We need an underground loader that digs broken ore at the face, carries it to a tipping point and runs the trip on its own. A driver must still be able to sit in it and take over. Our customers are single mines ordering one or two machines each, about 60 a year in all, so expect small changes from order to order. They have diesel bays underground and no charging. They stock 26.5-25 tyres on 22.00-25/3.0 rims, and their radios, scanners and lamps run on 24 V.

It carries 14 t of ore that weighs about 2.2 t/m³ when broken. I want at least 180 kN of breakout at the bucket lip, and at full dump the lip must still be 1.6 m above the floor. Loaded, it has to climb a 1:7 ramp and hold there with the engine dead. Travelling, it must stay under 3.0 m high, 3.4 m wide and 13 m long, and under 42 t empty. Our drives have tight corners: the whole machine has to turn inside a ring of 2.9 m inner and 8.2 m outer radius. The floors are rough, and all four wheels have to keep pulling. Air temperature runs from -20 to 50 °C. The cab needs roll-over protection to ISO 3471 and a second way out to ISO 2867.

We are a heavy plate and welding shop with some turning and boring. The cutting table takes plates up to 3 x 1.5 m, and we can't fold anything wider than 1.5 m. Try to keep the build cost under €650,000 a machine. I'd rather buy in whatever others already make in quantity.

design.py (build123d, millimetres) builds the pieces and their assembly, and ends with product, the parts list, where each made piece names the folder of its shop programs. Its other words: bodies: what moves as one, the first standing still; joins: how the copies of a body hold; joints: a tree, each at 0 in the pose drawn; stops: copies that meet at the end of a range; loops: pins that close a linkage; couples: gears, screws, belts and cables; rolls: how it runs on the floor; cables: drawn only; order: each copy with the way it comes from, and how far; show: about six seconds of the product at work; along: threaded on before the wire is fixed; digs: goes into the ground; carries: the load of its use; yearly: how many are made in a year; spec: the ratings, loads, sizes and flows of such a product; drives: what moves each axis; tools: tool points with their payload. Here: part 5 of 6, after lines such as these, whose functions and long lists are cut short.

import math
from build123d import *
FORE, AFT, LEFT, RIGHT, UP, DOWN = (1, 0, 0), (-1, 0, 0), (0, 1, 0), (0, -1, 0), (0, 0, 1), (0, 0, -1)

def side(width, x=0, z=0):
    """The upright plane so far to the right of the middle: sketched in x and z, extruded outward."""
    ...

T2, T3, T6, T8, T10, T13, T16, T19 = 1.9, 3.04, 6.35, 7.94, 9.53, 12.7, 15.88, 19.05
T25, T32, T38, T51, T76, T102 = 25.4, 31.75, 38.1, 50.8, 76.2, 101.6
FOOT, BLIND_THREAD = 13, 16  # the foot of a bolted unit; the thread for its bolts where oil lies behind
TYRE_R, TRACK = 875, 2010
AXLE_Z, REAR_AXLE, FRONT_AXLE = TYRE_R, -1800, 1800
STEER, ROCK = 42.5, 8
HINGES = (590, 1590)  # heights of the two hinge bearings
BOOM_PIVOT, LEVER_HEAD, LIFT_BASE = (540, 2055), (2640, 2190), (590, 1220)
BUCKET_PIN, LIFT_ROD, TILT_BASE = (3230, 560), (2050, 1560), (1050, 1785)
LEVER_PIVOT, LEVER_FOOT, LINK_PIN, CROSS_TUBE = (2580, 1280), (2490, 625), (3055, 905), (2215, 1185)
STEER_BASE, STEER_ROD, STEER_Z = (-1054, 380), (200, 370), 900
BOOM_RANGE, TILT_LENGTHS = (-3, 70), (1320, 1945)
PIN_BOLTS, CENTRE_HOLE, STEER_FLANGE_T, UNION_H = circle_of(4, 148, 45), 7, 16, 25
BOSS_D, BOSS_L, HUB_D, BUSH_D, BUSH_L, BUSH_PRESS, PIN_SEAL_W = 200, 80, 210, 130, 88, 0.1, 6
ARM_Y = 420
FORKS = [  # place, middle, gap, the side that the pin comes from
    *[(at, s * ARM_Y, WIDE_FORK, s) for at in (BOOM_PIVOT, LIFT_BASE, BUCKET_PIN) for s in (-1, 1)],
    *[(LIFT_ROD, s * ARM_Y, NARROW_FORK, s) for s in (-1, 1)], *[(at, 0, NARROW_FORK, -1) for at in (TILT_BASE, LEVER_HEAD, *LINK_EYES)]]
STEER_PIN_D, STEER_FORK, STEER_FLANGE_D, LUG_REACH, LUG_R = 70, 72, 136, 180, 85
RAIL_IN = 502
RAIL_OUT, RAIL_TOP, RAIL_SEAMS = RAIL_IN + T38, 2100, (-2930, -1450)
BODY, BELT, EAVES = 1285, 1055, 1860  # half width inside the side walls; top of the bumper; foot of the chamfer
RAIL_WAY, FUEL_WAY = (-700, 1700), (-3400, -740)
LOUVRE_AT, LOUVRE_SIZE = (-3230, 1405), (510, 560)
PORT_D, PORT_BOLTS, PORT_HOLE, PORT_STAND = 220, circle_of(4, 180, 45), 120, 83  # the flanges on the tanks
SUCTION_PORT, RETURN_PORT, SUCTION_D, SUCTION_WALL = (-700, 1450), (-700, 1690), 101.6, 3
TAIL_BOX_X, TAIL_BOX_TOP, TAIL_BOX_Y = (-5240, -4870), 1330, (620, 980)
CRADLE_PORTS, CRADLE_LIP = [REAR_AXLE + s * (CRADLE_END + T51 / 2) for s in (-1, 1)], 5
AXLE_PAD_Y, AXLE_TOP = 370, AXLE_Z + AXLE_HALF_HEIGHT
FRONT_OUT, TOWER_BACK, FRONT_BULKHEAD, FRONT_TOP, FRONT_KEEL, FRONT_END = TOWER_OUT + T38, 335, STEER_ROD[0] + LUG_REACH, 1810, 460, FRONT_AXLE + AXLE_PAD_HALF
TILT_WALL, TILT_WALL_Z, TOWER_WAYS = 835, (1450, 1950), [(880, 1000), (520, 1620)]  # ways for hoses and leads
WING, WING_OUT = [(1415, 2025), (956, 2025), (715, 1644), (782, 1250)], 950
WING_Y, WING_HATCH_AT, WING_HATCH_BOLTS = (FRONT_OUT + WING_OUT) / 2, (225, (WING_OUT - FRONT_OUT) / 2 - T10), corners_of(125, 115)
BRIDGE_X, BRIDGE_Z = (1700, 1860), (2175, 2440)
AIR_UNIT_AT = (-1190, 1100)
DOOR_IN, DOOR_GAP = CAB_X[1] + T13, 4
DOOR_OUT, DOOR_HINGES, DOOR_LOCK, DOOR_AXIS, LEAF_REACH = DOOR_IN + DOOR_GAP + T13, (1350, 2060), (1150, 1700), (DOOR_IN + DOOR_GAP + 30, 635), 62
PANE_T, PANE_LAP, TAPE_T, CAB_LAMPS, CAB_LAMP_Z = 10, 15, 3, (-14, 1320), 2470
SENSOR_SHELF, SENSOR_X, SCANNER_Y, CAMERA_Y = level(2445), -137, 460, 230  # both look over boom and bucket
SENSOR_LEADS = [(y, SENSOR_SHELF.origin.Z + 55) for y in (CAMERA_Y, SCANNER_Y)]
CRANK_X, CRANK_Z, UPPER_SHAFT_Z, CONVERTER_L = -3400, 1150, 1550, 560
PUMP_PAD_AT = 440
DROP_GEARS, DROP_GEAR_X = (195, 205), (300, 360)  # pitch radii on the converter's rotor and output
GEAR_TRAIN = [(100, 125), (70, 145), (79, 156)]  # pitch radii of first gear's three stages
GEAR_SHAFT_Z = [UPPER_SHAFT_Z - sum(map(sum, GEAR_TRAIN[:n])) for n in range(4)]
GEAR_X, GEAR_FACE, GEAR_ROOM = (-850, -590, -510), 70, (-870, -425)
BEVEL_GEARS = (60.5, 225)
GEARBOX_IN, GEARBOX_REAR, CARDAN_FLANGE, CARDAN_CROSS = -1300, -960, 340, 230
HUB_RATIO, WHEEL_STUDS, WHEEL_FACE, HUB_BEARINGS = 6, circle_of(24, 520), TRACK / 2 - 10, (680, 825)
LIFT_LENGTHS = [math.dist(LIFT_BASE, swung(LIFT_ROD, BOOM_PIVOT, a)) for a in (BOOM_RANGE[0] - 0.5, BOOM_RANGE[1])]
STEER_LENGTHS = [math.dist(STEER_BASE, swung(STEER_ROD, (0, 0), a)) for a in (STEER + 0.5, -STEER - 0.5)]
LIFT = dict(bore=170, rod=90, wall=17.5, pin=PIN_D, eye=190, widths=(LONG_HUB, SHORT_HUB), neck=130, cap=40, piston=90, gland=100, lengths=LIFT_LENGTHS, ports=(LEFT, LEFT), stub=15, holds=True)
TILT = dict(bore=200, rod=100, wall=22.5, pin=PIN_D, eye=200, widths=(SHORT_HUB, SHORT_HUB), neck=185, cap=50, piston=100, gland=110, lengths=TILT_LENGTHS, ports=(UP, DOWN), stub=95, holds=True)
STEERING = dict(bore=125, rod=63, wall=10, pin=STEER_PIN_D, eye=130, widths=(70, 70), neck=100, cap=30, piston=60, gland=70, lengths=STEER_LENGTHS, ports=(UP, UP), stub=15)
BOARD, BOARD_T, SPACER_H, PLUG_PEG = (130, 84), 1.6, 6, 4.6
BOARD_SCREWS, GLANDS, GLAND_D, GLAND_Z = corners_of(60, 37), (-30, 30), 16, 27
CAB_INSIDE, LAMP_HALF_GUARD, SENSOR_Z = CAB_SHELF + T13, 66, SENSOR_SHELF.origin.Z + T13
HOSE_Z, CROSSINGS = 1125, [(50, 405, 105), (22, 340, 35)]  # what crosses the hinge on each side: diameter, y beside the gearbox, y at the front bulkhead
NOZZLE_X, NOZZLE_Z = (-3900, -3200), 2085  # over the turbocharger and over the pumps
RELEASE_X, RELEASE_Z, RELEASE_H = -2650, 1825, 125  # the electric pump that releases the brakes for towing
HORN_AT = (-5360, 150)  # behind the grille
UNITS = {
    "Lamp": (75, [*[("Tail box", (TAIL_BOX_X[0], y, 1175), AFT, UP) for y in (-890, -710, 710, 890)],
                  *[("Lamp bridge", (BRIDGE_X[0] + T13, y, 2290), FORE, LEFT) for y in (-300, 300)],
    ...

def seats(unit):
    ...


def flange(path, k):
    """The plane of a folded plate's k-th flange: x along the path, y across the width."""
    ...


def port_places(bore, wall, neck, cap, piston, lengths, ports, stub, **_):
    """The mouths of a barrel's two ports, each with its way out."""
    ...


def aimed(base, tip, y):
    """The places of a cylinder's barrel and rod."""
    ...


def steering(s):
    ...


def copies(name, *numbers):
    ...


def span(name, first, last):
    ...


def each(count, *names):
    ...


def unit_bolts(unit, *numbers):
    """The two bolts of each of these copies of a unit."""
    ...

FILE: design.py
def fitted(unit, *numbers):
    return copies(unit, *numbers) + unit_bolts(unit, *numbers)


def shares(count, name, *numbers):
    """The copies that belong to the n-th of several like places, count to each."""
    return [copy for n in numbers for copy in span(name, count * (n - 1) + 1, count * n)]


def pin(fork):
    return f"Long pin-{fork}" if fork <= 6 else f"Short pin-{fork - 6}" if fork <= 10 else f"Link pin-{fork - 10}"


def fork_bosses(fork):
    """The right one, then the left."""
    return shares(2, "Fork boss", fork) if fork <= 10 else shares(2, "Lever boss", fork - 9)


def pinned(*forks):
    return [*[boss for n in forks for boss in fork_bosses(n)], *map(pin, forks), *shares(4, "Pin bolt", *forks), *copies("Pin nipple", *forks)]


def axle_fixed(n):
    return [f"Axle housing-{n}", *[c for name in ("Ring gear", "Brake piston", "Brake plates", "Face seal") for c in shares(2, name, n)], *shares(4, "Hub bearing cone", n)]


def hub(n):
    return [f"Wheel hub-{n}", *shares(3, "Planet gear", n), *shares(2, "Hub bearing cup", n)]


def half_shaft(n):
    return [f"Half shaft-{n}", f"Brake discs-{n}"]


def whole_axle(n):
    return [*axle_fixed(n), f"Differential-{n}", f"Bevel pinion-{n}", *[c for k in (2 * n - 1, 2 * n) for c in hub(k) + half_shaft(k)]]


def module(n):
    return [*fitted("Module housing", n), *copies("Control board", n), *copies("Module O-ring", n), *copies("Module lid", n), *shares(2, "Cable gland", n),
            *[c for name in ("Board spacer", "Board screw") for c in shares(4, name, n)], *shares(8, "Lid screw", n)]


LEVER_PIN_FIXING = [*shares(4, "Pin bolt", len(FORKS) + 1), f"Pin nipple-{len(FORKS) + 1}"]
CORNERS, HANDS = ("rear right", "rear left", "front right", "front left"), (("right", -1, 1), ("left", 1, 2))
BODIES = {
    "rear frame": ["Axle rail-1"],
    "rear axle": [*each(2, "Cradle end", "Cradle beam", "Cradle hub", "Cradle bush"), *axle_fixed(1), *shares(8, "Axle bolt", 1), *shares(4, "Axle dowel", 1), *copies("Grease union", 3, 4)],
    "front frame": [*each(1, "Front bulkhead", "Front belly", "Tilt wall", "Encoder bracket", "Support bearing"), *span("Hatch bolt", 9, 16),
                    *each(2, "Outer tower", "Inner tower", "Axle pad", "Tilt lug", "Pin guard", "Skid plate", "Fender", "Fender lip", "Fender foot", "Wing cover", "Wing hatch", "Boom rest", "Lock bar", "Lock pin", "Lock clip", "Hinge plate", "Hinge housing", "Hinge bearing cup", "Retainer shim", "Bracket bolt"),
                    *each(4, "Wing cheek", "Retainer", "Hinge seal", "Support bolt"), *each(16, "Retainer bolt", "Retainer nut"), *span("Steering lug", 5, 8), *copies("Steering pin", 3, 4), *shares(3, "Steering pin bolt", 3, 4), *each(4, "Grease nipple"),
                    *pinned(1, 2, 3, 4, 9), *axle_fixed(2), *shares(8, "Axle bolt", 2), *shares(4, "Axle dowel", 2), *fitted("Hose clamp", 1),
                    *fitted("Main valve", 1), *fitted("Camera", 2, 3), *fitted("Hinge encoder", 1), *fitted("Junction box", 3), *module(2)],
    "boom": [*each(4, "Arm plate", "Long hub"), *each(2, "Arm cap", "Arm sole", "Arm nose", "Lever lug", "Bridge end"), "Cross tube-1", "Lever saddle-1", "Lamp bridge-1", *each(8, "Bush", "Pin seal"), *pinned(7, 8), *fitted("Lamp", 5, 6),
             *each(2, "Lever boss"), "Lever pin-1", *LEVER_PIN_FIXING],
    "lever": [*each(2, "Lever plate", "Lever bush", "Lever seal"), "Lever core-1", "Lever hub-1", *pinned(10, 11)],
    "link": ["Link-1", *each(2, "Short hub"), *span("Lever bush", 3, 4), *span("Lever seal", 3, 6)],
    "bucket": [*each(1, "Bucket roof", "Bucket bottom", "Heel plate", "Bucket floor", "Crest plate", "Bucket tube"), *each(8, "Lip segment"), *each(2, "Bucket shell", "Bucket side", "Side cutter", "Wear strip", "Bucket stop", "Link lug", "Crest cheek"), *each(4, "Pin rib"), *each(6, "Heel shoe"), *pinned(5, 6, 12)],
    "tilt barrel": ["Tilt barrel-1"], "tilt rod": ["Tilt rod-1"],
    "door": ["Cab door-1", "Door seal-1", "Door glazing tape-1", "Door pane-1", *fitted("Door leaf", 1, 2), *fitted("Door lock", 1), *fitted("Joystick", 2)], "door handle": ["Door handle-1"],
    "crankshaft": ["Flywheel-1", "Converter rotor-1"], "upper shaft": ["Converter output-1", "Upper shaft-1", "Gearbox input-1", *shares(4, "Shaft bolt", 2, 3)],
    "direction shaft": ["Direction shaft-1"], "range shaft": ["Range shaft-1"],
    "rear drive line": ["Gearbox output-1", "Rear shaft-1", "Bevel pinion-1", "Hinge yoke-1", *shares(4, "Shaft bolt", 1, 4)],
    "rear cross": ["Hinge cross-1"], "shaft sleeve": ["Hinge shaft sleeve-1"], "shaft spline": ["Hinge shaft spline-1"], "front cross": ["Hinge cross-2"],
    "front drive line": ["Support shaft-1", "Front shaft-1", "Bevel pinion-2", "Hinge yoke-2", *shares(4, "Shaft bolt", 5)],
    "rear differential": ["Differential-1"], "front differential": ["Differential-2"],
    **{f"{hand} {kind.lower()} {part}": [f"{kind} {part}-{n}"] for hand, _, n in HANDS for kind in ("Lift", "Steering") for part in ("barrel", "rod")},
    **{f"{corner} wheel": [*hub(n), f"Rim-{n}", f"Tyre-{n}", *shares(len(WHEEL_STUDS), "Wheel nut", n)] for n, corner in enumerate(CORNERS, 1)},
    **{f"{corner} half shaft": half_shaft(n) for n, corner in enumerate(CORNERS, 1)},
}


def spot(point, y=0):
    return (point[0], y, point[1])


def hinge(name, on, moves, place, axis, **more):
    return {"name": name, "type": "hinge", "on": on, "moves": moves, "at": place, "axis": axis, **more}


def stroke(name, barrel, rod, base, tip, lengths):
    now = math.dist(base, tip)
    return {"name": name, "type": "slide", "on": barrel, "moves": rod, "at": base, "axis": tuple((Vector(tip) - Vector(base)) / now), "range": [round(length - now, 2) for length in lengths]}


def steer_spot(point, s):
    return (point[0], s * point[1], STEER_Z)


WHEEL_AXES = [(corner, "rear axle" if x < 0 else "front frame", (x, s * TRACK / 2, AXLE_Z)) for corner, (x, s) in zip(CORNERS, [(x, s) for x in (REAR_AXLE, FRONT_AXLE) for s in (-1, 1)])]
JOINTS = [
    hinge("rocking", "rear frame", "rear axle", (REAR_AXLE, 0, AXLE_Z), FORE, range=[-ROCK, ROCK], holds_by="load"),
    hinge("steering", "rear frame", "front frame", (0, 0, HINGES[0]), UP, range=[-STEER, STEER]),
    hinge("boom", "front frame", "boom", spot(BOOM_PIVOT), RIGHT, range=BOOM_RANGE),
    hinge("bucket", "boom", "bucket", spot(BUCKET_PIN), RIGHT),
    hinge("lever", "boom", "lever", spot(LEVER_PIVOT), RIGHT),
    hinge("link", "lever", "link", spot(LEVER_FOOT), RIGHT),
    hinge("tilt base", "front frame", "tilt barrel", spot(TILT_BASE), RIGHT),
    stroke("bucket tilt", "tilt barrel", "tilt rod", spot(TILT_BASE), spot(LEVER_HEAD), TILT_LENGTHS),
    *[hinge(shaft, "rear frame", shaft, (x, 0, z), FORE) for shaft, x, z in (
        ("crankshaft", CRANK_X - 180, CRANK_Z), ("upper shaft", GEARBOX_IN + 200, UPPER_SHAFT_Z), ("direction shaft", GEAR_ROOM[0], GEAR_SHAFT_Z[1]),
        ("range shaft", GEAR_ROOM[0], GEAR_SHAFT_Z[2]), ("rear drive line", GEAR_ROOM[0], AXLE_Z))],
    hinge("front drive line", "front frame", "front drive line", (FRONT_BULKHEAD + 60, 0, AXLE_Z), FORE),
    hinge("rear differential", "rear axle", "rear differential", (REAR_AXLE, 0, AXLE_Z), LEFT),
    hinge("front differential", "front frame", "front differential", (FRONT_AXLE, 0, AXLE_Z), LEFT),
    hinge("rear cross", "rear drive line", "rear cross", (-CARDAN_CROSS, 0, AXLE_Z), LEFT),
    hinge("rear knuckle", "rear cross", "shaft sleeve", (-CARDAN_CROSS, 0, AXLE_Z), UP),
    hinge("front knuckle", "shaft spline", "front cross", (CARDAN_CROSS, 0, AXLE_Z), UP),
    stroke("shaft slip", "shaft sleeve", "shaft spline", (-CARDAN_CROSS, 0, AXLE_Z), (CARDAN_CROSS, 0, AXLE_Z), (2 * CARDAN_CROSS * math.cos(math.radians(STEER / 2)) - 1, 2 * CARDAN_CROSS)),
    *[joint for hand, s, _ in HANDS for joint in (
        hinge(f"{hand} lift base", "front frame", f"{hand} lift barrel", spot(LIFT_BASE, s * ARM_Y), RIGHT),
        stroke(f"{hand} lift stroke", f"{hand} lift barrel", f"{hand} lift rod", spot(LIFT_BASE, s * ARM_Y), spot(LIFT_ROD, s * ARM_Y), LIFT_LENGTHS),
        hinge(f"{hand} steering base", "rear frame", f"{hand} steering barrel", steer_spot(STEER_BASE, s), UP),
        stroke(f"{hand} steering stroke", f"{hand} steering barrel", f"{hand} steering rod", steer_spot(STEER_BASE, s), steer_spot(STEER_ROD, s), STEER_LENGTHS))],
    hinge("door", "rear frame", "door", (*DOOR_AXIS, DOOR_HINGES[0]), DOWN, range=[0, 90], after={"door handle": 90}, holds_by=["Door handle-1", "Cab front-1"]),
    hinge("door handle", "door", "door handle", (DOOR_OUT, *DOOR_LOCK), FORE, range=[0, 90], holds_by=["Door lock-1", "Door handle-1"]),
    *[hinge(f"{corner} {part}", on, f"{corner} {part}", place, LEFT) for corner, on, place in WHEEL_AXES for part in ("wheel", "half shaft")],
]
LOOPS = [
    {"between": ["link", "bucket"], "at": spot(LINK_PIN), "axis": RIGHT},
    {"between": ["tilt rod", "lever"], "at": spot(LEVER_HEAD), "axis": RIGHT},
    *[{"between": ["front cross", "front drive line"], "at": (CARDAN_CROSS, y, AXLE_Z), "axis": LEFT} for y in (-70, 70)],  # one for each trunnion
    *[{"between": [f"{hand} lift rod", "boom"], "at": spot(LIFT_ROD, s * ARM_Y), "axis": RIGHT} for hand, s, _ in HANDS],
    *[{"between": [f"{hand} steering rod", "front frame"], "at": steer_spot(STEER_ROD, s), "axis": UP} for hand, s, _ in HANDS],
]


def geared(follows, drive, ratio, *between):
    return {"follows": follows, "drive": drive, "ratio": ratio, "between": between, "unit": True}


BEVEL_RATIO, DROP_RATIO, STAGES = BEVEL_GEARS[0] / BEVEL_GEARS[1], -DROP_GEARS[0] / DROP_GEARS[1], [-small / big for small, big in GEAR_TRAIN]
FIRST_GEAR = HUB_RATIO / (BEVEL_RATIO * DROP_RATIO * math.prod(STAGES))
COUPLES = [
    geared("upper shaft", "crankshaft", DROP_RATIO, "Converter output-1", "Converter rotor-1"),
    geared("direction shaft", "upper shaft", STAGES[0], "Direction shaft-1", "Gearbox input-1"),
    geared("range shaft", "direction shaft", STAGES[1], "Range shaft-1", "Direction shaft-1"),
    geared("rear drive line", "range shaft", STAGES[2], "Gearbox output-1", "Range shaft-1"),
    *[geared(f"{end} differential", f"{end} drive line", BEVEL_RATIO, f"Differential-{n}", f"Bevel pinion-{n}") for n, end in enumerate(("rear", "front"), 1)],
    *[geared(f"{corner} half shaft", f"{corner.split()[0]} differential", 1, f"Half shaft-{n}", f"Differential-{(n + 1) // 2}") for n, corner in enumerate(CORNERS, 1)],
    *[geared(f"{corner} wheel", f"{corner} half shaft", 1 / HUB_RATIO, f"Planet gear-{3 * n}", f"Half shaft-{n}") for n, corner in enumerate(CORNERS, 1)],
]
#   steering at 296 bar: 363 kN and 271 kN give 235 kN m straight ahead and 184 at full lock
#   boom: 2 x 672 kN give 1110 kN m at the floor, 1000 at 20 degrees, where the load asks most (630), and 520 at the top, where it asks 440;
#   a load that stuck in the fully tipped bucket up there would ask 720 and sink the boom over its relief valve
# Engine: 256 kW at 2100 rpm, 1770 N m at 1260; in first gear 53 kN m at each wheel and 5.8 km/h
DRIVES = [
    {"joint": "steering", "by": ["Steering barrel-1", "Steering rod-1"], "rated": 180000, "peak": 235000, "speed": 14},
    {"joint": "boom", "by": ["Lift barrel-1", "Lift rod-1"], "rated": 800000, "peak": 890000, "speed": 10.5},
    {"joint": "bucket tilt", "by": ["Tilt barrel-1", "Tilt rod-1"], "rated": 840000, "peak": 930000, "speed": 190},  # rolling back; the rod's side dumps with 697 kN
    {"joint": "crankshaft", "by": ["Engine-1", "Flywheel-1"], "rated": 1164, "peak": 1770, "speed": 12600, "brake": True},
]


def line(diameter, finish, *runs):
    """A cable or hose along the corners of each run (body, corner, ...), with its bends rounded; it hangs free between two runs."""
    through = []
    for body, *corners in runs:
        points = [Vector(c) for c in corners]
        steps = [b - a for a, b in zip(points, points[1:])]
        room = [step.length / (2 if 0 < n < len(steps) - 1 else 1) - 1 for n, step in enumerate(steps)]
        ways = [step.normalized() for step in steps]
        marks = [(points[0], ways[0])]
        for n, (a, b) in enumerate(zip(ways, ways[1:])):
            setback = min(4 * diameter * math.tan(math.radians(a.get_angle(b)) / 2), room[n], room[n + 1])
            marks += [(points[n + 1] - a * setback, a), (points[n + 1] + b * setback, b)]
        through += [[body, [round(v, 1) for v in p], [round(v, 3) for v in way]] for p, way in (*marks, (points[-1], ways[-1]))]
    return {"d": diameter, "finish": finish, "through": through}


def rear(diameter, *corners, finish="black rubber"):
    return line(diameter, finish, ("rear frame", *corners))


def front(diameter, *corners):
    return line(diameter, "black rubber", ("front frame", *corners))


def on_unit(unit, n, *points):
    return [tuple(Plane(seats(unit)[n - 1]).from_local_coords(p)) for p in points]


def from_module(n, gland, reach):
    x = GLANDS[gland]
    return on_unit("Module housing", n, (x, -BOARD[1] / 2, GLAND_Z - 3), (x, -60, GLAND_Z), (x, -reach, GLAND_Z))


def into_tail_box(slot, z):
    """Up into the tail's junction box, between cowl and lamp box."""
    x = -5075 + 14 * slot
    return [(x, 595, z), (x, 595, 1550)]


def into_cab_box(slot, y):
    """Over the shelf into the cab's junction box."""
    x = -800 - 12 * slot
    return [(x, y, CAB_BOX_Z), (x, CAB_BOX_Y, CAB_BOX_Z)]


def over_hinge(kind, s, rear_corners, front_corners):
    """Through the clamps on rail and front bulkhead; between them it arches over the steering axis, with slack for full lock."""
    diameter, rail, middle = CROSSINGS[kind]
    return line(diameter, "black rubber",
                ("rear frame", *rear_corners, (-1230, s * rail, 1245), (-1050, s * rail, HOSE_Z), (-580, s * rail, HOSE_Z), (-340, s * (middle + 170), HOSE_Z), (-170, s * (middle + 50), 1240)),
                ("front frame", (90, s * middle, 1240), (225, s * middle, HOSE_Z), *front_corners))


def from_port(cylinder, place, n, rise, back_to):
    """A pipe out of a barrel's port and back along it."""
    mouth, way = port_places(**cylinder)[n]
    bend = mouth + way * rise
    return [place.from_local_coords(p) for p in (mouth, bend, (back_to, bend.Y, bend.Z))]


def steering_port(x, z, out=-290):
    return [(x, 120 - RAIL_IN, z), (x, out, z)]


def grease_line(k, x, y):
    """From the pump along the right rail, then across to stand over its union."""
    z, out = 1180 + 12 * k, -880 - 12 * k
    return [(-3840, out, 1170), (-3560, out, 1170), (-3450, -600, z + 110), (-3400, -490, z + 110), (-3000, -490, z + 110), (-2900, -490, 1208 + 7 * k), (x, -490, 1208 + 7 * k), (x, y, 1208 + 7 * k)]


LEAD, MODULE_LEAD, TRUNK, TRUNK_Y = 8, 9, CROSSINGS[1][0], 470
CAB_BOX_Y, CAB_BOX_Z, PORT_Y, VALVE_Y, NOZZLE_Y = 330, CAB_INSIDE + 55, PORT_STAND - RAIL_IN, 100 - RAIL_IN, RAIL_OUT - T19 - 32
LIFT_BARRELS = {s: aimed(LIFT_BASE, LIFT_ROD, s * ARM_Y)[0] for s in (-1, 1)}
TILT_BARREL = aimed(TILT_BASE, LEVER_HEAD, 0)[0]

# Supply: two 12 V 180 Ah batteries in series, minus on the engine block, which is strapped to the frame and to the tail junction box; a 24 V 150 A alternator charges them.
#   battery plus - main switch 500 A - tail junction box: starter (9 kW, 70 mm2), alternator (35 mm2), engine controller (15 A), grease pump (5 A), tail lamps, horn, scanner and camera (15 A)
#   trunk, 35 mm2 fused at 125 A, with minus, CAN and the stop loop: tail box - rear box - cab box, and rear box - front box across the hinge; each lead has both cores and a fuse in its box
#   rear box: two cooler fans (10 A each), brake release pump (30 A, started from the display while the engine stands), oil and fuel senders; cab box: air unit (80 A), lamps, computer, scanner, camera and controls; the CAN terminators sit in the tail and front boxes
# Drivers: each control module takes 24 V 5 A and CAN by its first gland, and drives four coils of 0.8 A or relays by its second, each by PWM with its current measured;
#   a high-side switch in their common feed is a second way to shut them off.
#   module 1, rear box: steering left and right, front and rear brake release; the gearbox's own shift controller and speed encoder are on CAN
#   module 2, front box: boom up and down, bucket back and dump; it reads the hinge encoder, cylinder encoders and pressure sensors by CAN
#   module 3, cab box: relays for lamps, starter, grease pump and horn; joysticks, pedals, display and navigation computer are on CAN, scanners and cameras on Ethernet in the trunk
# Stop loop: the three stop buttons and the radio stop receiver lie in series and hold the engine's run relay and the relay that feeds the gearbox's drive release
#   and the coils of modules 1 and 2; the door switch opens only the second. Without current all valves centre, the gearbox goes to neutral and the spring brakes close.
#   On module 3 the loop is bridged in the plug.
# Fire: the heat detection wire or either release button opens both tanks' valves, and breaks the stop loop.
ELECTRICS = [
    rear(16, (-4270, 790, 1278), (-4270, 790, 1345), (-4270, 920, 1345), (-4270, 920, 1278), finish="red rubber"),
    rear(16, (-4270, 1060, 1278), (-4270, 1060, 1350), (-4810, 1025, 1350), (-4810, 1025, 1190), (-4935, 1025, 1190), finish="red rubber"),
    rear(16, (-4270, 650, 1278), (-4270, 650, 1350), (-4050, 500, 1350), (-4050, 195, 1350)),
    rear(16, (-4980, TAIL_BOX_Y[1] + T13, 1190), (-4980, 900, 1190), *into_tail_box(10, 1190), finish="red rubber"),
    rear(16, (-4925, 595, 1600), (-4840, 595, 1600), (-4840, TRUNK_Y, 1270), (-3800, TRUNK_Y, 1210), (-3800, 317, 1210), finish="red rubber"),  # starter
    rear(12, (-4925, 595, 1630), (-4760, 595, 1630), (-4760, 0, 1450), (-4760, -280, 1380), (-4640, -280, 1380), finish="red rubber"),  # alternator
    rear(12, (-4925, 595, 1660), (-4800, 595, 1660), (-4800, 430, 1450), (-4250, 430, 1450), (-4250, 245, 1450)),  # engine controller
    rear(LEAD, (-4925, 595, 1690), (-4700, 595, 1690), (-4700, 480, 1790), (-4700, -480, 1790), (-4600, -750, 1790), (-4497, -750, 1790)),  # bay lamp
    rear(LEAD, (-4925, 595, 1715), (-4885, 595, 1715), (-4885, 650, 1400), (-4790, 560, 1080), (-4790, -600, 1080), (-3970, -600, 1080), (-3970, -830, 1080)),  # grease pump
    *[rear(LEAD, (TAIL_BOX_X[0], y, 1175), (-5075 + 14 * k, y, 1175), *into_tail_box(k, 1175)) for k, y in enumerate((710, 890))],
    rear(LEAD, (-5130, TAIL_BOX_Y[1] + T13, 1190), (-5130, 930, 1190), (-5047, 850, 1190), *into_tail_box(2, 1190)),
    *[rear(LEAD, *start, (start[-1][0], -570 - 12 * k, 1070), (-4870 + 12 * k, -570 - 12 * k, 1070), (-4870 + 12 * k, 595, 1070 + 12 * k), *into_tail_box(5 - k, 1070 + 12 * k)) for k, start in enumerate((
        [(TAIL_BOX_X[0], -890, 1175), (-5170, -890, 1175)], [(TAIL_BOX_X[0], -710, 1175), (-5190, -710, 1175)], [(-5130, -TAIL_BOX_Y[1] - T13, 1190), (-5130, -920, 1190)]))],
    *[rear(LEAD, (-5535, y, BELT), (-5535, y, 985), (-4834 + 12 * k, y, 985), (-4834 + 12 * k, y, 1106 + 12 * k), (-4834 + 12 * k, 595, 1106 + 12 * k), *into_tail_box(6 + k, 1106 + 12 * k)) for k, y in enumerate((0, -300))],
    rear(LEAD, (-4980, -TAIL_BOX_Y[1] - T13, 1190), (-4980, -920, 1190), (-4980, -606, 1070), (-4810, -606, 1070), (-4810, 595, 1130), *into_tail_box(8, 1130)),  # fire release
    rear(LEAD, (*HORN_AT, BELT), (*HORN_AT, 985), (-4775, HORN_AT[1], 985), (-4775, HORN_AT[1], 1142), (-4850, 595, 1142), *into_tail_box(9, 1142)),  # horn
    rear(6, (-4925, 632, 1660), (-4870, 632, 1660), (-4800, 600, 1395), (-3850, 600, 1395), (-3850, 900, 1395), (-3850, 900, 1365)),  # the fire tanks' valves
    rear(6, (-4925, 632, 1690), (-4730, 632, 1690), (-4730, 480, 1810), (-4730, -480, 1810), (-4600, -620, 1650), (-4300, -950, 1430), (-4300, -950, 1365)),
    rear(6, (-4925, 570, 1735), (-4850, 570, 1735), (-4850, 505, 1800), (-4850, 505, 2120), (-3000, 460, 2120), (-3000, -460, 2120), (NOZZLE_X[0], -NOZZLE_Y, 2125), (NOZZLE_X[0], -NOZZLE_Y, NOZZLE_Z + 12), finish="red rubber"),  # heat detection wire
    rear(TRUNK, (-4925, 620, 1570), (-4790, 620, 1570), (-4700, 520, 1350), (-4600, TRUNK_Y, 1130), (-2700, TRUNK_Y, 1130), (-2420, 455, 1400), (-2420, 455, 1770)),
    rear(16, (-4925, 570, 1580), (-4810, 570, 1580), (-4810, 480, 1400), (-4560, 300, 1400), (-4560, 195, 1400)),  # the box's minus
    rear(16, (-4000, 195, 1100), (-4000, 330, 1100), (-4000, 380, 950), (-4000, RAIL_IN, 950)),  # earth strap

    *[rear(MODULE_LEAD, *from_module(1, k, 160 + 15 * k), (-2270 - 15 * k, 475, 1690 - 15 * k), (-2270 - 15 * k, 475, 1770)) for k in (0, 1)],
    rear(12, (-2350, 412, 1880), (-2350, -452, 1880), (-1935, -452, 1880), (-1935, -452, 1820)),  # steering valve
    rear(12, (-2280, 412, 1910), (-2280, -340, 1910), (-1965, -340, 1990), (-1965, VALVE_Y, 1990)),  # brake valve
    rear(12, (-2420, 412, RELEASE_Z), (-2420, 300, RELEASE_Z), (RELEASE_X - 50, 300, RELEASE_Z), (RELEASE_X - 50, RELEASE_H - RAIL_IN, RELEASE_Z)),  # brake release pump
    rear(6, (-2250, 425, 1880), (-2150, 425, 1880), (-1400, -240, 1960), (-450, -240, 1960), (-450, -340, 1690), (-450, PORT_Y, 1690)),  # oil level
    *[rear(6, (FUEL_WAY[0] + 40, s * FUEL_WAY[1], BELT + FOOT), (FUEL_WAY[0] + 40, s * FUEL_WAY[1], 1200), (-3260, s * FUEL_WAY[1] - s * 100, 1500), (-3260, s * FUEL_WAY[1] - s * 100, 1780 + 6 * s),
           (-3260, 430, 1780 + 6 * s), (-2600, 430, 1790 + 6 * s), (-2450, 430, 1790 + 6 * s)) for s in (-1, 1)],  # fuel levels
    rear(12, (-2250, 440, 1900), (-2150, 440, 1900), (-1300, 100, 1890), (-1050, 100, 1890)),  # gearbox
    *[rear(LEAD, (-2450, 450, 1815 - 6 * s), (-3230, 450, 1815 - 6 * s), (-3230, s * 1000, 1815 - 6 * s), (-3230, s * 1000, LOUVRE_AT[1]), (-3230, s * (BODY + T13 - 200), LOUVRE_AT[1])) for s in (-1, 1)],  # cooler fans
    rear(TRUNK, (-2250, 440, 1810), (-2120, 440, 1810), (-1950, 400, 1810), (RAIL_WAY[0], 400, RAIL_WAY[1]), (RAIL_WAY[0], 660, RAIL_WAY[1]), (-770, 660, CAB_BOX_Z), (-770, CAB_BOX_Y, CAB_BOX_Z)),
    over_hinge(1, 1, [(-2330, 440, 1770), (-2330, 440, 1400), (-1900, 340, 1245)], [(600, 35, HOSE_Z), (790, 0, HOSE_Z), (790, 0, 1670)]),

    *[rear(MODULE_LEAD, *from_module(3, k, 265 + 15 * k), (-935 + 15 * k, CAB_BOX_Y, CAB_INSIDE + GLAND_Z)) for k in (0, 1)],
    rear(16, (AIR_UNIT_AT[0] + 120, 900, CAB_BOX_Z), (-1015, 900, CAB_BOX_Z), (-1015, 480, CAB_BOX_Z), *into_cab_box(9, 480)),  # air unit
    rear(12, (-1150, 90, CAB_BOX_Z), (-900, 90, CAB_BOX_Z), (-900, CAB_BOX_Y - 160, CAB_BOX_Z)),  # navigation computer
    rear(LEAD, (-660, 60, 2180), (-800, 60, 2180), (-800, CAB_BOX_Y - 160, 2180)), rear(LEAD, (-560, 470, 2180), (-680, 470, 2180), (-680, 300, 2180), (-750, 300, 2180)),  # stop receiver, fire release
    rear(LEAD, (-340, 600, 1986), (-340, 600, CAB_BOX_Z + 20), (-800, 600, CAB_BOX_Z + 20), (-800, CAB_BOX_Y, CAB_BOX_Z + 20)),  # stop button
    rear(LEAD, (-655, 590, 1900), (-812, 590, 1900), *into_cab_box(1, 590)), rear(LEAD, *on_unit("Joystick", 1, (-45, 0, 40), (-280, 0, 40)), *into_cab_box(5, 620)),  # display, right joystick
    rear(LEAD, (-485, 680, 1115), (-540, 680, 1115)), rear(LEAD, (-600, 680, 1115), (-725, 690, 1180), (-740, 580, 1340), (-884, 580, 1900), *into_cab_box(7, 580)),  # pedals
    *[rear(LEAD, (DOOR_IN, y, CAB_LAMP_Z), (-310, y, CAB_LAMP_Z), (-310, y, 2570), (-850, y, 2570), (-850, 250 + 20 * k, 2570), (-850, 250 + 20 * k, CAB_INSIDE + 90)) for k, y in enumerate(CAB_LAMPS)],
    *[rear(LEAD, (SENSOR_X - reach, y, z), (-330, y, z), (-330, y, 2550), (-790, y, 2550), (-790, 180 + 120 * k, 2550), (-790, 180 + 120 * k, CAB_INSIDE + 90)) for k, (reach, (y, z)) in enumerate(zip((45, 51), SENSOR_LEADS))],  # camera, scanner
    *[line(6, "black rubber", ("door", *start, (start[-1][0], 760 + 20 * k, start[-1][2]), (start[-1][0], 760 + 20 * k, 1880)),
           ("rear frame", (-290, 730 + 20 * k, 2080), (-290, 730 + 20 * k, CAB_BOX_Z), (-290, 615 + 15 * k, CAB_BOX_Z), *into_cab_box(2 + k, 615 + 15 * k)))
      for k, start in enumerate((on_unit("Joystick", 2, (45, 0, 40)), [(DOOR_OUT, DOOR_LOCK[0], 1755), (-252, DOOR_LOCK[0], 1755), (-252, 1080, 1830)]))],  # left joystick, door switch

    *[front(MODULE_LEAD, *from_module(2, k, 155), (765, GLANDS[k], 1565), (765, GLANDS[k], 1670)) for k in (0, 1)],
    front(12, (810, -60, 1670), (810, -60, 1545), (640, -15, 1545), (493, -15, 1545), (493, -25, 1505)),  # main valve
    front(6, (0, 23, 1793), (0, 90, 1793), (300, 90, 1793), (300, 90, 1870), (815, 30, 1870), (815, 30, 1830)),  # hinge encoder
    *[front(LEAD, (1245, s * WING_Y, 2065), (1150, s * WING_Y, 2045), (1150, s * 575, 2045), (1150, s * 575, 1760), (1150, s * 540, 1710), (1150, s * 540, 1000),
            (TOWER_WAYS[0][0], s * 540, 1000), (TOWER_WAYS[0][0], s * 225, 1000), (800, s * 225, 1200), (800, s * 225, 1700), (800, s * 100, 1700)) for s in (-1, 1)],  # cameras
    *[line(LEAD, "black rubber", ("boom", (BRIDGE_X[0] + T13, s * 300, 2290), (1640, s * 300, 2290), (1600, s * 328, 2110), (1030, s * 328, 2200), (850, s * 328, 2200)),
           ("front frame", (640, s * 215, 2230), (600, s * 190, 2100), (815, s * 70, 1950), (815, s * 70, 1830))) for s in (-1, 1)],  # boom lamps
    *[line(6, "black rubber", (f"{hand} lift barrel", *[LIFT_BARRELS[s].from_local_coords((150, y, 0)) for y in (LIFT["bore"] / 2 + LIFT["wall"], 130)]),
           ("front frame", (530, s * 330, 1585), (530, s * 200, 1585), (530, s * 200, 1790), (800, s * 200, 1790), (800, s * 100, 1790))) for hand, s, _ in HANDS],  # cylinder encoders
    line(6, "black rubber", ("tilt barrel", *[TILT_BARREL.from_local_coords((215, y, 0)) for y in (122.5, 150)]), ("front frame", (815, 0, 1970), (815, 0, 1830))),
]
# Oil: the tank behind the right front wall feeds three pumps of 210 l/min. What steering leaves of the first joins the second for boom and bucket;
# the third charges an accumulator for each axle's brakes through the charging valve, and what is left turns the fan and goes through both oil coolers.
# For towing, an electric pump draws from the suction manifold and charges the same accumulators, so the pedal still works the brakes.
# All of it returns through the filter. The converter's oil has a core of its own in the radiator.
# The pumps' sensing and drain lines are left out
HOSES = [
    rear(100, (SUCTION_PORT[0] - 100, PORT_Y, SUCTION_PORT[1]), (-1900, PORT_Y, SUCTION_PORT[1]), (-2250, PORT_Y, 1300), (-2550, PORT_Y, 1300)),
    rear(65, (-2790, -400, 1365), (-2790, -300, 1464)), rear(65, (-2690, -354, 1320), (-2690, 36, 1320), (-2690, 190, 1474)), rear(65, (-2790, -354, 1285), (-2790, -90, 1215)),
    rear(38, (-2620, -270, 1530), (-2450, -270, 1530), (-2300, -200, 1667), (-2005, -200, 1667), steering_port(-2005, 1667)[0]),
    rear(38, (-2040, -440, 1712), (-2720, -440, 1712), (-2720, 270, 1712), (-2720, 270, 1596)),  # carry-over, to the second pump's outlet
    over_hinge(0, 1, [(-2620, 270, 1530), (-2250, 270, 1530), (-1700, 405, 1245)], [(543, 105, HOSE_Z), (543, 105, 1290)]),
    over_hinge(0, -1, [(-1380, PORT_Y, RETURN_PORT[1]), (-1620, PORT_Y, RETURN_PORT[1]), (-1640, -190, 1475), (-1640, -405, 1245)], [(543, -105, HOSE_Z), (543, -105, 1290)]),
    rear(65, (-950, PORT_Y, RETURN_PORT[1]), (RETURN_PORT[0] - 100, PORT_Y, RETURN_PORT[1])),
    *[line(32, "black rubber", (f"{hand} lift barrel", *(from_port(LIFT, LIFT_BARRELS[s], n, 130, 380) if n else from_port(LIFT, LIFT_BARRELS[s], n, 30, 0)[:2])),
           ("front frame", (500 + 45 * n, s * 310, 1620), (500 + 45 * n, s * 105, 1620), (500 + 45 * n, s * 105, 1450))) for hand, s, _ in HANDS for n in (0, 1)],
    *[line(38, "black rubber", ("tilt barrel", *[TILT_BARREL.from_local_coords((x, 0, -195 * s)) for x in (port_places(**TILT)[n][0].X - 22, 100)]),
           ("front frame", (940, s * 195, 1560), (940, s * 195, 1330), (720, s * 35, 1330), (588, s * 35, 1330))) for n, s in enumerate((-1, 1))],
    *[line(20, "black rubber", (f"{hand} steering barrel", *from_port(STEERING, steering(s)[0], n, 65 + 25 * n, 90)),
           ("rear frame", (-1130, s * (455 + 25 * n), 1180), (-1180, s * (455 + 25 * n), 1330), (-1795 - 70 * n, s * (455 + 25 * n), 1330), (-1795 - 70 * n, s * 220, 1330), (-1795 - 70 * n, s * 220, 1700 + 32 * s), steering_port(-1795 - 70 * n, 1700 + 32 * s)[0]))
      for hand, s, _ in HANDS for n in (0, 1)],
    rear(32, *steering_port(-2005, 1732, -250), (-1770, -250, 1850), (-1350, PORT_Y, 1910), (-1350, PORT_Y, 1765)),  # steering return
    rear(20, (-2620, 0, 1210), (-2520, 0, 1210), (-2520, -150, 1330), (-2520, -150, 1930), (-2450, -290, 1930), (-2450, VALVE_Y, 1930)),  # to the charging valve
    rear(16, (RELEASE_X + 60, VALVE_Y, 1365), (RELEASE_X + 60, VALVE_Y, RELEASE_Z - 60)),  # to the brake release pump, and on to the charging valve
    rear(14, (RELEASE_X + 60, RELEASE_H - RAIL_IN, RELEASE_Z), (RELEASE_X + 60, -315, RELEASE_Z), (-2400, -315, RELEASE_Z), (-2400, -315, 1940), (-2400, VALVE_Y, 1940)),
    *[rear(16, (-2485, -435, 1930 + 50 * k), (-2990 - 25 * k, -435, 1930 + 50 * k), (-2990 - 25 * k, -435, 1345 + 20 * k), (-3100, -465, 1345 + 20 * k), (-3480, -465, 1345 + 20 * k), (-3400, y, 1370 + 20 * k),
           (-3780, y, 1370 + 20 * k), (-3780, end, 1500), (-3780, end, 1577)) for k, (y, end) in enumerate(((-950, -1040), (-720, -720)))],  # accumulators
    *[rear(16, (-2315, -450, z), (-1985, -450, z)) for z in (1930, 1980)], rear(16, (-1815, -450, 1955), (-1290, PORT_Y, 1955), (-1290, PORT_Y, 1765)),  # the brake valve's two feeds, and its return
    line(14, "black rubber", ("rear frame", (-1935, VALVE_Y, 1930), (-1935, -160, 1930), (-1935, -160, 1400)), ("rear axle", (-1900, -160, 1180), (-1900, -160, 1094))),  # rear brakes
    over_hinge(1, -1, [(-1897, VALVE_Y, 1985), (-1897, -120, 1985), (-1897, -120, 1400), (-1500, -340, 1245)], [(1200, -35, HOSE_Z), (1700, -160, 1250), (1700, -160, 1094)]),  # front brakes
    rear(20, (-2400, VALVE_Y, 1990), (-2400, -340, 1990), (-2900, -390, 1990), (-2900, -390, 1130), (-3200, -470, 1130), (-4865, -470, 1130), (-4865, -470, 1585), (-4865, -85, 1585)),  # fan motor
    rear(25, (-4830, -85, 1585), (-4830, -470, 1585), (-4830, -470, 1160), (-3240, -470, 1160), (-3240, -400, 860), (-3240, 420, 860), (-3240, 420, 1420), (-3240, 680, 1420), (-3080, 900, 1240), (-3080, 1168, 1240)),
    rear(25, *[(x, s * y, z) for s in (1, -1) for x, y, z in [(-3080, 1168, 1570), (-3080, 1000, 1570), (-3170, 850, 1700)][::s]]),  # from the left cooler to the right one
    rear(25, (-3080, -1168, 1240), (-3080, -900, 1240), (-3200, -680, 1450), (-3200, -475, 1450), (-2840, -475, 1540), (-1560, -475, 1540), (-1480, -220, 1560), (-1320, -220, 1690), (-1320, PORT_Y + 75, 1690)),
    *[rear(38, (-3316 + 50 * k, 200, 1288), (-3316 + 50 * k, 350 + 45 * k, 1290), (-4720, 350 + 45 * k, 1290), (-4870, 440, 1340 - 60 * k), (-5025, 440, 1340 - 60 * k)) for k in (0, 1)],  # converter oil
    *[rear(25, (CRANK_X + PUMP_PAD_AT, y, z), (GEARBOX_IN + 70, y, z)) for y, z in ((60, 1762), (130, 1630))],  # between converter and gearbox
    # grease for the pins that no hand reaches
    *[line(8, "black plastic", ("rear frame", *grease_line(k, x, -200)), ("rear axle", (x, -70, 1200), (x, 0, 1200), (x, 0, AXLE_TOP + T102 + UNION_H))) for k, x in enumerate(CRADLE_PORTS)],
    *[rear(8, *grease_line(n + 1, -1260, s * 300)[:-1], (-1260, s * 300, 1215 + 7 * n), (STEER_BASE[0], s * 315, 1150), (STEER_BASE[0], s * STEER_BASE[1], 1075), (STEER_BASE[0], s * STEER_BASE[1], STEER_Z + STEER_FORK / 2 + T51 + STEER_FLANGE_T + UNION_H), finish="black plastic")
      for _, s, n in HANDS],
    # from each fire tank to the two nozzles on its side
    *[rear(14, (x, y - s * 25, 1345), (x, y - s * 120, 1345), (riser, s * 530, 1345), (riser, s * 530, 1980), (riser, s * NOZZLE_Y, NOZZLE_Z), (NOZZLE_X[0] - 12, s * NOZZLE_Y, NOZZLE_Z), finish="red rubber")
      for (_, (x, y, _), *_), s, riser in zip(UNITS["Fire tank"][1], (-1, 1), (-4300, -3990))],
    *[rear(14, (NOZZLE_X[0] + 12, s * NOZZLE_Y, NOZZLE_Z), (NOZZLE_X[1] - 12, s * NOZZLE_Y, NOZZLE_Z), finish="red rubber") for s in (-1, 1)],
    # fuel from both tanks and back to both
    rear(14, (*FUEL_WAY, BELT + 40), (*FUEL_WAY, 1240), (-4000, -660, 1240), (-4500, -700, 1450), (-4560, -900, 1780), (-4710, -900, 1780)),
    rear(14, (FUEL_WAY[0], -FUEL_WAY[1], BELT + 40), (FUEL_WAY[0], -FUEL_WAY[1], 1480), (FUEL_WAY[0], -680, 1480), (-4400, -680, 1480), (-4540, -880, 1755), (-4712, -885, 1755)),
    rear(14, (-4780, -830, 1760), (-4780, -560, 1760), (-4500, -400, 1250), (-4500, -195, 1150)),
    *[rear(12, (-3700, s * 195, 1420), (-3700, s * 400, 1420), (-3460, s * 450, 1420), (-3460, s * 640, 1420), (FUEL_WAY[0], -s * FUEL_WAY[1] - 38, 1250), (FUEL_WAY[0], -s * FUEL_WAY[1] - 38, BELT + 40)) for s in (-1, 1)],

    rear(100, (-3325, -701, 1920), (-3325, -701, 1620), (-3325, -330, 1620), (-3730, -330, 1620)),
    rear(76, (-3865, -330, 1745), (-3865, -330, 1980), (-4150, -455, 1980), (-5025, -455, 1980), finish="aluminium"),
    rear(76, (-5025, 430, 1980), (-4800, 430, 1980), (-4500, 240, 1980), (-4500, 240, 1770), finish="aluminium"),
    rear(110, (-4040, -330, 1620), (-4300, -352, 1620), (-4300, -352, 1980), (-4100, 400, 1980), (-4100, 400, 1607), (-4100, 620, 1607), finish="stainless steel"),
    rear(45, (-4630, -80, 1680), (-4770, -80, 1680), (-4770, -330, 2020), (-5025, -330, 2020)),
    rear(45, (-5025, 400, 1190), (-4780, 400, 1190), (-4780, 120, 1380), (-4650, 120, 1380)),
]
CABLES = ELECTRICS + HOSES


# ---------------------------------------------------------------- order of assembly

def put(way, travel, *names, **more):
    """One step; the copies in it don't touch each other, or are one bought unit."""
    return {"put": list(names), "from": way, "travel": travel, **more}


def in_turn(way, travel, *names):
    return [put(way, travel, name) for name in names]


def sides(travel, *names):
    """The right copy from the right, the left one from the left."""
    return [put((0, s, 0), travel, f"{name}-{n}") for name in names for _, s, n in HANDS]


def by_path(path, *names):
    return {"put": list(names), "path": path}


def group(name, first, *steps):
    return {"group": name, "steps": [{"put": first if isinstance(first, list) else [first]}, *steps]}


def bolt_on(unit, n, *path, then=()):
    """A unit and its two bolts; then: how the bolts go on once they are out of their holes."""
    lift = tuple(30 * Vector(UNITS[unit][1][n - 1][2]))
    return [by_path(path, f"{unit}-{n}"), by_path([lift, *then], *unit_bolts(unit, n))]


def pin_in(*forks):
    return [step for n in forks for way in [(0, FORKS[n - 1][3], 0)] for step in (put(way, FORKS[n - 1][2] + 2 * BOSS_L + 10, pin(n)), put(way, 50, *shares(4, "Pin bolt", n), f"Pin nipple-{n}"))]


def steering_pins(*numbers):
    return [step for n in numbers for step in (put(UP, 185, f"Steering pin-{n}"), put(UP, 40, *shares(3, "Steering pin bolt", n), f"Grease union-{n}" if n <= 2 else f"Grease nipple-{n - 2}"))]


def flange_bolts(n, way, under=False):
    """They come in from the side, past the yoke."""
    return [by_path([(38 * way, 0, 0), (0, 100 * s, 0), (0, 0, -50)][:3 if under else 2], *copies("Shaft bolt", 4 * n - a, 4 * n - b)) for s, a, b in ((1, 3, 0), (-1, 2, 1))]


def glazing(window, way):
    return in_turn(way, 200, f"{window} glazing tape-1", f"{window} pane-1")


def boxed_module(n):
    seat = Plane(seats("Module housing")[n - 1])
    up = tuple(seat.z_dir)
    return group(f"module {n}", f"Module housing-{n}", put(tuple(-seat.y_dir), 30, *shares(2, "Cable gland", n)), put(up, 50, *shares(4, "Board spacer", n)), put(up, 50, f"Control board-{n}"),
                 put(up, 50, *shares(4, "Board screw", n)), put(up, 20, f"Module O-ring-{n}"), put(up, 20, f"Module lid-{n}"), put(up, 20, *shares(8, "Lid screw", n)))


def cartridge(n):
    return [put(UP, 130, f"Hinge bearing cup-{n}", f"Hinge bearing cones-{n}"), put(DOWN, 40, f"Hinge seal-{2 * n - 1}"), put(DOWN, 60, f"Retainer-{2 * n - 1}"),
            put(UP, 40, f"Retainer shim-{n}"), put(UP, 40, f"Hinge seal-{2 * n}"), put(UP, 60, f"Retainer-{2 * n}"),
            put(UP, 190, *shares(8, "Retainer bolt", n)), put(DOWN, 30, *shares(8, "Retainer nut", n)), put(DOWN, 270, f"Hinge pin-{n}"), put(UP, 110, f"Hinge sleeve-{n}"),
            put(DOWN, 110, f"Hinge spacer-{2 * n - 1}"), put(UP, 110, f"Hinge spacer-{2 * n}"),
            put(UP, 20, f"Hinge shim-{n}"), put(UP, 20, f"Hinge end cap-{n}"), put(UP, 50, *shares(4, "End cap bolt", n))]


def axle_on(n):
    return [group(f"axle {n}", whole_axle(n), put(UP, 40, *shares(4, "Axle dowel", n))), put(DOWN, 800, f"@axle {n}"), put(DOWN, 100, *shares(8, "Axle bolt", n))]


def bosses_in(*forks):
    return [put((0, s, 0), 90, boss) for n in forks for s, boss in zip((-1, 1), fork_bosses(n))]


def bushes_in(*hubs):
    return [put((0, s, 0), 110, f"{name}-{2 * n - (s < 0)}") for name in ("Bush", "Pin seal") for n in hubs for s in (-1, 1)]


WING_FACE = tuple((side(0).location * flange(WING, 1).location).z_axis.direction)
REAR_FRAME = [
    {"put": ["Axle rail-1"]}, put(RIGHT, 100, "Tank rail-1", "Tail rail-1"), *in_turn(RIGHT, 100, "Suction pipe-1", "Return pipe-1", "Stop gusset-1"), put(LEFT, 200, "Lower bulkhead-1", "Upper bulkhead-1", *each(2, "Cradle wall")), put(AFT, 100, "Trunnion seat-1"), put(FORE, 100, "Trunnion seat-2"),
    put(LEFT, 100, "Axle rail-2"), put(LEFT, 100, "Hinge rail-1", "Tail rail-2"), put(FORE, 300, *each(4, "Hinge jaw"), "Lock lug-1"), put(DOWN, 600, *copies("Steering lug", 1, 3)), put(UP, 1300, *copies("Steering lug", 2, 4)),
    put(UP, 1300, *each(8, "Mount bracket")), put(DOWN, 300, "Slope plate-1"), put(DOWN, 100, *each(2, "Tank floor", "Sill floor")), put(DOWN, 50, *span("Tank boss", 6, 8)), put(RIGHT, 800, "Tank baffle-1"), put(LEFT, 100, "Stop gusset-2"), *sides(800, "Tank end", "Rear liner", "Front liner"), put(UP, 100, "Tail deck-1"), *sides(800, "Ledge"), put(UP, 50, *copies("Tank boss", 4, 5)),
    put(AFT, 100, "Tail plate-1"), *sides(200, "Bumper side", "Bumper quarter", "Bumper chine"), *sides(800, "Bay wall", "Cooler wall"), put(RIGHT, 800, "Tank top-1"), put(FORE, 100, "Tank front-1", "Sill front-1"), put(UP, 1200, "Sill top-1"),
    put(RIGHT, 100, "Tank wall-1"), put(LEFT, 100, "Sill wall-1"), put(RIGHT, 100, "Wear band-1"), put(LEFT, 100, "Step plate-1"), put(FORE, 100, *each(2, "Steering stop")),
    *[step for name in ("Tank boss", "Guard ring") for step in (put(RIGHT, 100, *copies(name, 1, 3)), put(LEFT, 100, f"{name}-2"))],
    *[put(UP, 200, *names) for names in (["Cab beam-1"], ["Arch deck-1", "Cab deck-1"], each(2, "Rear deck"), ["Tank deck-1"])], *sides(200, "Arch shoulder", "Rear shoulder"), *in_turn(RIGHT, 200, "Tank shoulder-1", "Tank strip-1"),
    put(UP, 100, *each(2, "Cowl side")), put(UP, 200, *each(2, "Hood beam")), *in_turn(UP, 100, "Cowl roof-1", "Cowl cap-1"), *in_turn((-1, 0, 1), 500, *each(2, "Shelf", "Guard rail")), put(UP, 300, *each(2, "Tail box")), *sides(200, "Tail box end"), put(RIGHT, 600, "Grab rail-1"),
]
CRADLE = group("cradle", "Cradle end-1", put(FORE, 100, *each(2, "Cradle beam")), put(FORE, 100, "Cradle end-2"),
               *[put(way, 100, f"{name}-{n}") for name in ("Cradle hub", "Cradle bush") for n, way in ((1, AFT), (2, FORE))], put(UP, 30, *copies("Grease union", 3, 4)), *axle_on(1))
FRONT_FRAME = group(
    "front frame", "Front bulkhead-1", put(FORE, 200, *each(2, "Inner tower")), put(UP, 800, "Tilt wall-1"), put(FORE, 300, *each(2, "Tilt lug")), *sides(300, "Axle pad", "Boom rest"), *sides(100, "Outer tower"), put(DOWN, 100, "Front belly-1"),
    put(AFT, 300, *each(2, "Hinge plate"), *span("Steering lug", 5, 8)), put(UP, 100, *each(2, "Hinge housing")), *bosses_in(1, 2, 3, 4, 9), *sides(100, "Pin guard", "Skid plate", "Fender", "Fender lip", "Fender foot"),
    put(UP, 700, *copies("Wing cheek", 1, 2)), *sides(400, "Wing cover"), put(RIGHT, 400, "Wing cheek-3"), put(LEFT, 400, "Wing cheek-4"), put(WING_FACE, 50, *each(2, "Wing hatch")), put(WING_FACE, 30, *span("Hatch bolt", 9, 16)),
    *cartridge(1), *cartridge(2), put(UP, 30, "Magnet-1"),
    *axle_on(2), put((-1, 1, 0), 30, *copies("Grease nipple", 3, 4)), put(AFT, 1100, "Front shaft-1"), by_path([(-280, 0, 0), (0, 0, 100)], "Support bearing-1", "Support shaft-1"), put(AFT, 50, *each(4, "Support bolt")))
BOOM = group(
    "boom", "Arm plate-3", put(RIGHT, 200, "Arm cap-1", "Arm sole-1", "Arm nose-1"), put(RIGHT, 100, "Arm plate-1"), put(LEFT, 300, "Cross tube-1"), *in_turn(LEFT, 800, "Lever lug-1", "Lever saddle-1", "Lever lug-2", "Arm plate-4"),
    put(LEFT, 200, "Arm cap-2", "Arm sole-2", "Arm nose-2"), put(LEFT, 100, "Arm plate-2"), put(RIGHT, 230, *copies("Long hub", 1, 3)), put(LEFT, 230, *copies("Long hub", 2, 4)), *bosses_in(7, 8), *sides(90, "Lever boss"),
    *sides(100, "Bridge end"), put(UP, 300, "Lamp bridge-1"), *bushes_in(1, 2, 3, 4))
LEVER = group("lever", "Lever core-1", *sides(100, "Lever plate"), put(RIGHT, 230, "Lever hub-1"), *bosses_in(10, 11), *sides(110, "Lever bush", "Lever seal"))
LINK = group("link", "Link-1", put(RIGHT, 110, *each(2, "Short hub")), put(RIGHT, 110, *span("Lever bush", 3, 4)), put(RIGHT, 20, *copies("Lever seal", 3, 5)), put(LEFT, 20, *copies("Lever seal", 4, 6)))
BUCKET = group(
    "bucket", "Bucket shell-1", put(LEFT, 100, "Bucket shell-2"), put(FORE, 100, "Bucket bottom-1"), put((1, 0, 0.2), 100, "Bucket floor-1"), put((0.2, 0, -1), 100, *each(8, "Lip segment")), put((1, 0, 1), 200, "Heel plate-1"), put(UP, 200, "Bucket roof-1"), *sides(100, "Bucket side", "Side cutter", "Wear strip"), put(DOWN, 100, *each(6, "Heel shoe")),
    put(AFT, 500, *each(2, "Link lug")), put(RIGHT, 400, "Bucket tube-1"), put(AFT, 500, *each(4, "Pin rib")), put(AFT, 500, *each(2, "Bucket stop")), *bosses_in(5, 6, 12), put(UP, 700, *each(2, "Crest cheek")), put(UP, 700, "Crest plate-1"), put(AFT, 500, "@link"), *pin_in(12))
CAB = group(
    "cab", "Cab floor-1", put(UP, 100, "Cab back-1"), put(RIGHT, 100, "Cab well wall-1"), put(UP, 100, "Cab shelf-1"), put(RIGHT, 100, "Cab right wall-1"), put(LEFT, 100, "Cab left wall-1"), put(AFT, 100, "Cab rear-1"),
    put(FORE, 100, "Cab front-1"), put(UP, 100, "Cab roof-1"), put(FORE, 200, *each(4, "Lamp guard"), "Sensor shelf-1", "Handle-5"))
DOOR = group("door", "Cab door-1", put(AFT, 50, "Door seal-1"), *glazing("Door", FORE), put(FORE, 120, "Door lock-1", "Door handle-1", turn={"at": (DOOR_OUT, *DOOR_LOCK), "axis": FORE, "angle": 90}),
             put(FORE, 30, *unit_bolts("Door lock", 1)), *bolt_on("Joystick", 2, (-100, 0, 0)))
POWER_PACK = group("power pack", ["Engine-1", "Flywheel-1"], put(FORE, 100, "Converter-1", "Converter rotor-1", "Converter output-1"),
                   put(FORE, 45, *span("Converter bolt", 4, 9)), put(FORE, 45, *copies("Converter bolt", 1, 2, 3, 10, 11, 12)), put(FORE, 100, *each(3, "Pump")), put(FORE, 50, *each(6, "Pump bolt")))
ORDER = [
    *REAR_FRAME, CRADLE, put(DOWN, 1200, "@cradle"), put(DOWN, 700, *each(2, "Thrust washer")), put(AFT, 200, "Trunnion-1"), put(FORE, 200, "Trunnion-2"),
    put(AFT, 50, *shares(6, "Trunnion bolt", 1)), put(FORE, 50, *shares(6, "Trunnion bolt", 2)), put(FORE, 1400, "Rear shaft-1"),
    *[put(FORE, 1300, f"Steering barrel-{n}", f"Steering rod-{n}") for n in (1, 2)], *steering_pins(1, 2), put(UP, 1200, *span("Rubber mount", 1, 8)),
    put(UP, 1600, *each(1, "Gearbox", "Gearbox input", "Direction shaft", "Range shaft", "Gearbox output")), POWER_PACK, put(UP, 1600, "@power pack"), put(UP, 100, *each(8, "Rebound rubber")), put(UP, 125, *each(8, "Mount bolt")),
    put(UP, 800, "Upper shaft-1"), put(FORE, 500, *each(2, "Hinge yoke", "Hinge cross"), "Hinge shaft sleeve-1", "Hinge shaft spline-1"), *flange_bolts(1, -1), *flange_bolts(2, -1), *flange_bolts(3, 1), *flange_bolts(4, 1),
    FRONT_FRAME, put(FORE, 500, "@front frame"), by_path([(80, 0, 0), (0, -900, 0)], *each(4, "Hinge cap")),
    *[by_path([(185, 0, 0), (0, 300 * s, 0), (-60, 0, 0)], *[f"Cap bolt-{4 * k + n + s}" for k in range(4) for n in (2, 3)]) for s in (-1, 1)], *flange_bolts(5, -1, under=True), *steering_pins(3, 4),
    *bolt_on("Radiator", 1, (-600, 0, 0)), put(AFT, 200, *each(4, "Radiator washer")), put(RIGHT, 50, *copies("Radiator bolt", 1, 3)), put(LEFT, 50, *copies("Radiator bolt", 2, 4)),
    *bolt_on("Horn", 1, (-300, 0, 0)), put(AFT, 300, "Grille-1"), *[by_path([(60, 0, 0), (0, 60 * s, 0)], *copies("Packing washer", 8 + n, 10 + n)) for _, s, n in HANDS], put(RIGHT, 30, *copies("Grille bolt", 1, 3)), put(LEFT, 30, *copies("Grille bolt", 2, 4)),
    put(UP, 1500, *each(2, "Fuel pick-up")), put(UP, 330, *shares(4, "Tank flange bolt", 4, 5)), *sides(250, "Oil cooler", "Louvre panel"), put(RIGHT, 30, *shares(4, "Louvre bolt", 1)), put(LEFT, 30, *shares(4, "Louvre bolt", 2)),
    put(RIGHT, 110, *copies("Filler", 1, 3)), put(LEFT, 110, "Filler-2"), put(RIGHT, 50, *shares(4, "Tank flange bolt", 1, 3)), put(LEFT, 50, *shares(4, "Tank flange bolt", 2)),
    put(DOWN, 50, *each(3, "Sump cover")), put(DOWN, 30, *shares(4, "Tank flange bolt", 9, 10, 11)), put(LEFT, 50, "Suction elbow-1", "Return elbow-1"),
    *[by_path([(0, 30, 0), (0, 0, z), (280, 0, 0)], *copies("Tank flange bolt", n, n + 1)) for n, z in ((21, -15), (23, 50), (25, -50), (27, 50))],
    *bolt_on("Return filter", 1, (0, 30, 0), (0, 0, 500)), *bolt_on("Suction manifold", 1, (0, 100, 0)),
    *[step for _, s, n in HANDS for step in bolt_on("Rail clamp", n, (0, -30 * s, 0), (300, 0, 0), then=[(50, 0, 0)])], *bolt_on("Hose clamp", 1, (-100, 0, 0), then=[(-50, 0, 0)]),
    put(LEFT, 80, "Tank breather-1"), put(LEFT, 30, *shares(4, "Tank flange bolt", 8)),
    *bolt_on("Air cleaner", 1, (0, 0, 300)), *bolt_on("Fuel filter", 1, (0, 0, -30), (250, 0, 0), (0, -500, 0)),
    *bolt_on("Lamp", 9, (0, 0, -30), (0, -700, 0)), *[step for n in (2, 1) for step in bolt_on("Accumulator", n, (-40, 0, -30), (0, -700, 0), then=[(100, 0, 0)])],
    *bolt_on("Grease pump", 1, (0, -550, 0)), *bolt_on("Fire tank", 1, (0, -500, 0), then=[(-150, 0, 0)]), *bolt_on("Battery", 1, (0, 700, 0)), *bolt_on("Battery", 2, (0, 450, 0)), *bolt_on("Fire tank", 2, (0, 550, 0), then=[(-150, 0, 0)]), *bolt_on("Silencer", 1, (0, 0, -30), (0, 650, 0)),
    *[step for n in (1, 2, 3, 4) for step in bolt_on("Lamp", n, (-450, 0, 0))], *bolt_on("Stop button", 1, (0, -300, 0)), *bolt_on("Stop button", 2, (0, 300, 0)), *bolt_on("Main switch", 1, (0, 300, 0)), *bolt_on("Junction box", 1, (0, 700, 0)),
    *bolt_on("Laser scanner", 1, (-200, 0, 0)), *bolt_on("Camera", 1, (-200, 0, 0)), *bolt_on("Camera", 2, (0, 0, 200)), *bolt_on("Camera", 3, (0, 0, 200)), *bolt_on("Fire release", 1, (0, -300, 0)),
    *[step for n in (1, 2, 3, 4) for step in bolt_on("Fire nozzle", n, (0, 0, 200))],
    *[group(f"prop {n}", f"Boom prop-{n}", put(RIGHT, 50, f"Prop strip-{2 * n - 1}"), put(LEFT, 50, f"Prop strip-{2 * n}")) for n in (1, 2)],
    by_path([(-90, 0, 0), (0, 300, 0)], "@prop 2"), by_path([(-150, 0, 0), (0, 300, 0)], *copies("Prop bolt", 3, 4)), put(UP, 300, "@prop 1"), put(UP, 150, *each(2, "Prop bolt")),
    put(UP, 60, "Lock bar-1"), put(UP, 160, *each(2, "Lock pin")), by_path([(0, 0, -70), (-40, 0, 0), (0, -900, 0)], "Lock bar-2"), put(AFT, 100, *each(2, "Lock clip")), *bolt_on("Release pump", 1, (0, 0, 450)), *bolt_on("Charging valve", 1, (0, 0, 300)),
    *bolt_on("Steering valve", 1, (0, 0, 550)), *bolt_on("Brake valve", 1, (0, 0, 300)), *bolt_on("Main valve", 1, (0, 0, 1000)), *bolt_on("Junction box", 2, (0, 0, 500)), *bolt_on("Junction box", 3, (0, 0, 500)),
    *[step for n in (1, 2) for step in (boxed_module(n), put(UP, 600, f"@module {n}"), put(UNITS["Module housing"][1][n - 1][2], 30, *unit_bolts("Module housing", n)))],
    group("encoder", "Encoder bracket-1", *bolt_on("Hinge encoder", 1, (0, 0, -60))), put(UP, 400, "@encoder"), put(UP, 40, *each(2, "Bracket bolt")),
    put(UP, 200, *each(2, "Deck cover")), put(UP, 30, *each(8, "Deck cover bolt")), put(UP, 100, *each(2, "Deck hatch")), put(UP, 30, *each(8, "Hatch bolt")),
    *[group(f"hood {n}", f"Hood-{n}", put(UP, 50, f"Handle-{2 * n - 1}"), put(LEFT, 50, f"Handle-{2 * n}")) for n in (1, 2)], put(UP, 200, *each(8, "Packing washer")), *in_turn(UP, 200, "@hood 1", "@hood 2"), put(RIGHT, 30, *copies("Hood bolt", 1, 3, 5, 7)), put(LEFT, 30, *copies("Hood bolt", 2, 4, 6, 8)),
    put(DOWN, 100, *each(3, "Belly guard")), put(DOWN, 50, *each(12, "Belly guard bolt")),
    put(UP, 1200, *each(6, "Cab mount")), CAB, put(UP, 1200, "@cab"),
    *[by_path([(0, 0, 140), (0, y, 0), (x, 0, 0)], *copies(name, *numbers)) for name in ("Cab rebound rubber", "Cab bolt")
      for numbers, y, x in (((1, 3), 200, 550), ((2, 4), -250, 550), ((5,), 200, 1300), ((6,), -100, 1300))],  # through the doorway
    put(UP, 80, *each(2, "Blanking plug")), put(LEFT, 30, "Harness grommet-1"), put(FORE, 30, *each(2, "Lead grommet")),
    *bolt_on("Cab air unit", 1, (0, 0, 30), (400, 0, 0), (0, 650, 0), then=[(0, 0, 295), (1200, 0, 0)]), *bolt_on("Seat", 1, (0, 0, 60), (0, -195, 0), (560, 0, 0), then=[(0, 0, 50), (0, -200, 0), (550, 0, 0)]),
    *[step for n in (1, 2) for step in bolt_on("Pedal", n, (0, 0, 120), (0, 130, 0), (420, 0, 0), then=[(0, 0, 150), (0, 160, 0), (500, 0, 0)])],
    *[step for unit, n, x in (("Display", 1, 600), ("Stop button", 3, 250)) for way in [[(0, 350, 0), (x, 0, 0)]] for step in bolt_on(unit, n, *way, then=way)], *bolt_on("Joystick", 1, (800, 0, 0), then=[(750, 0, 0)]),
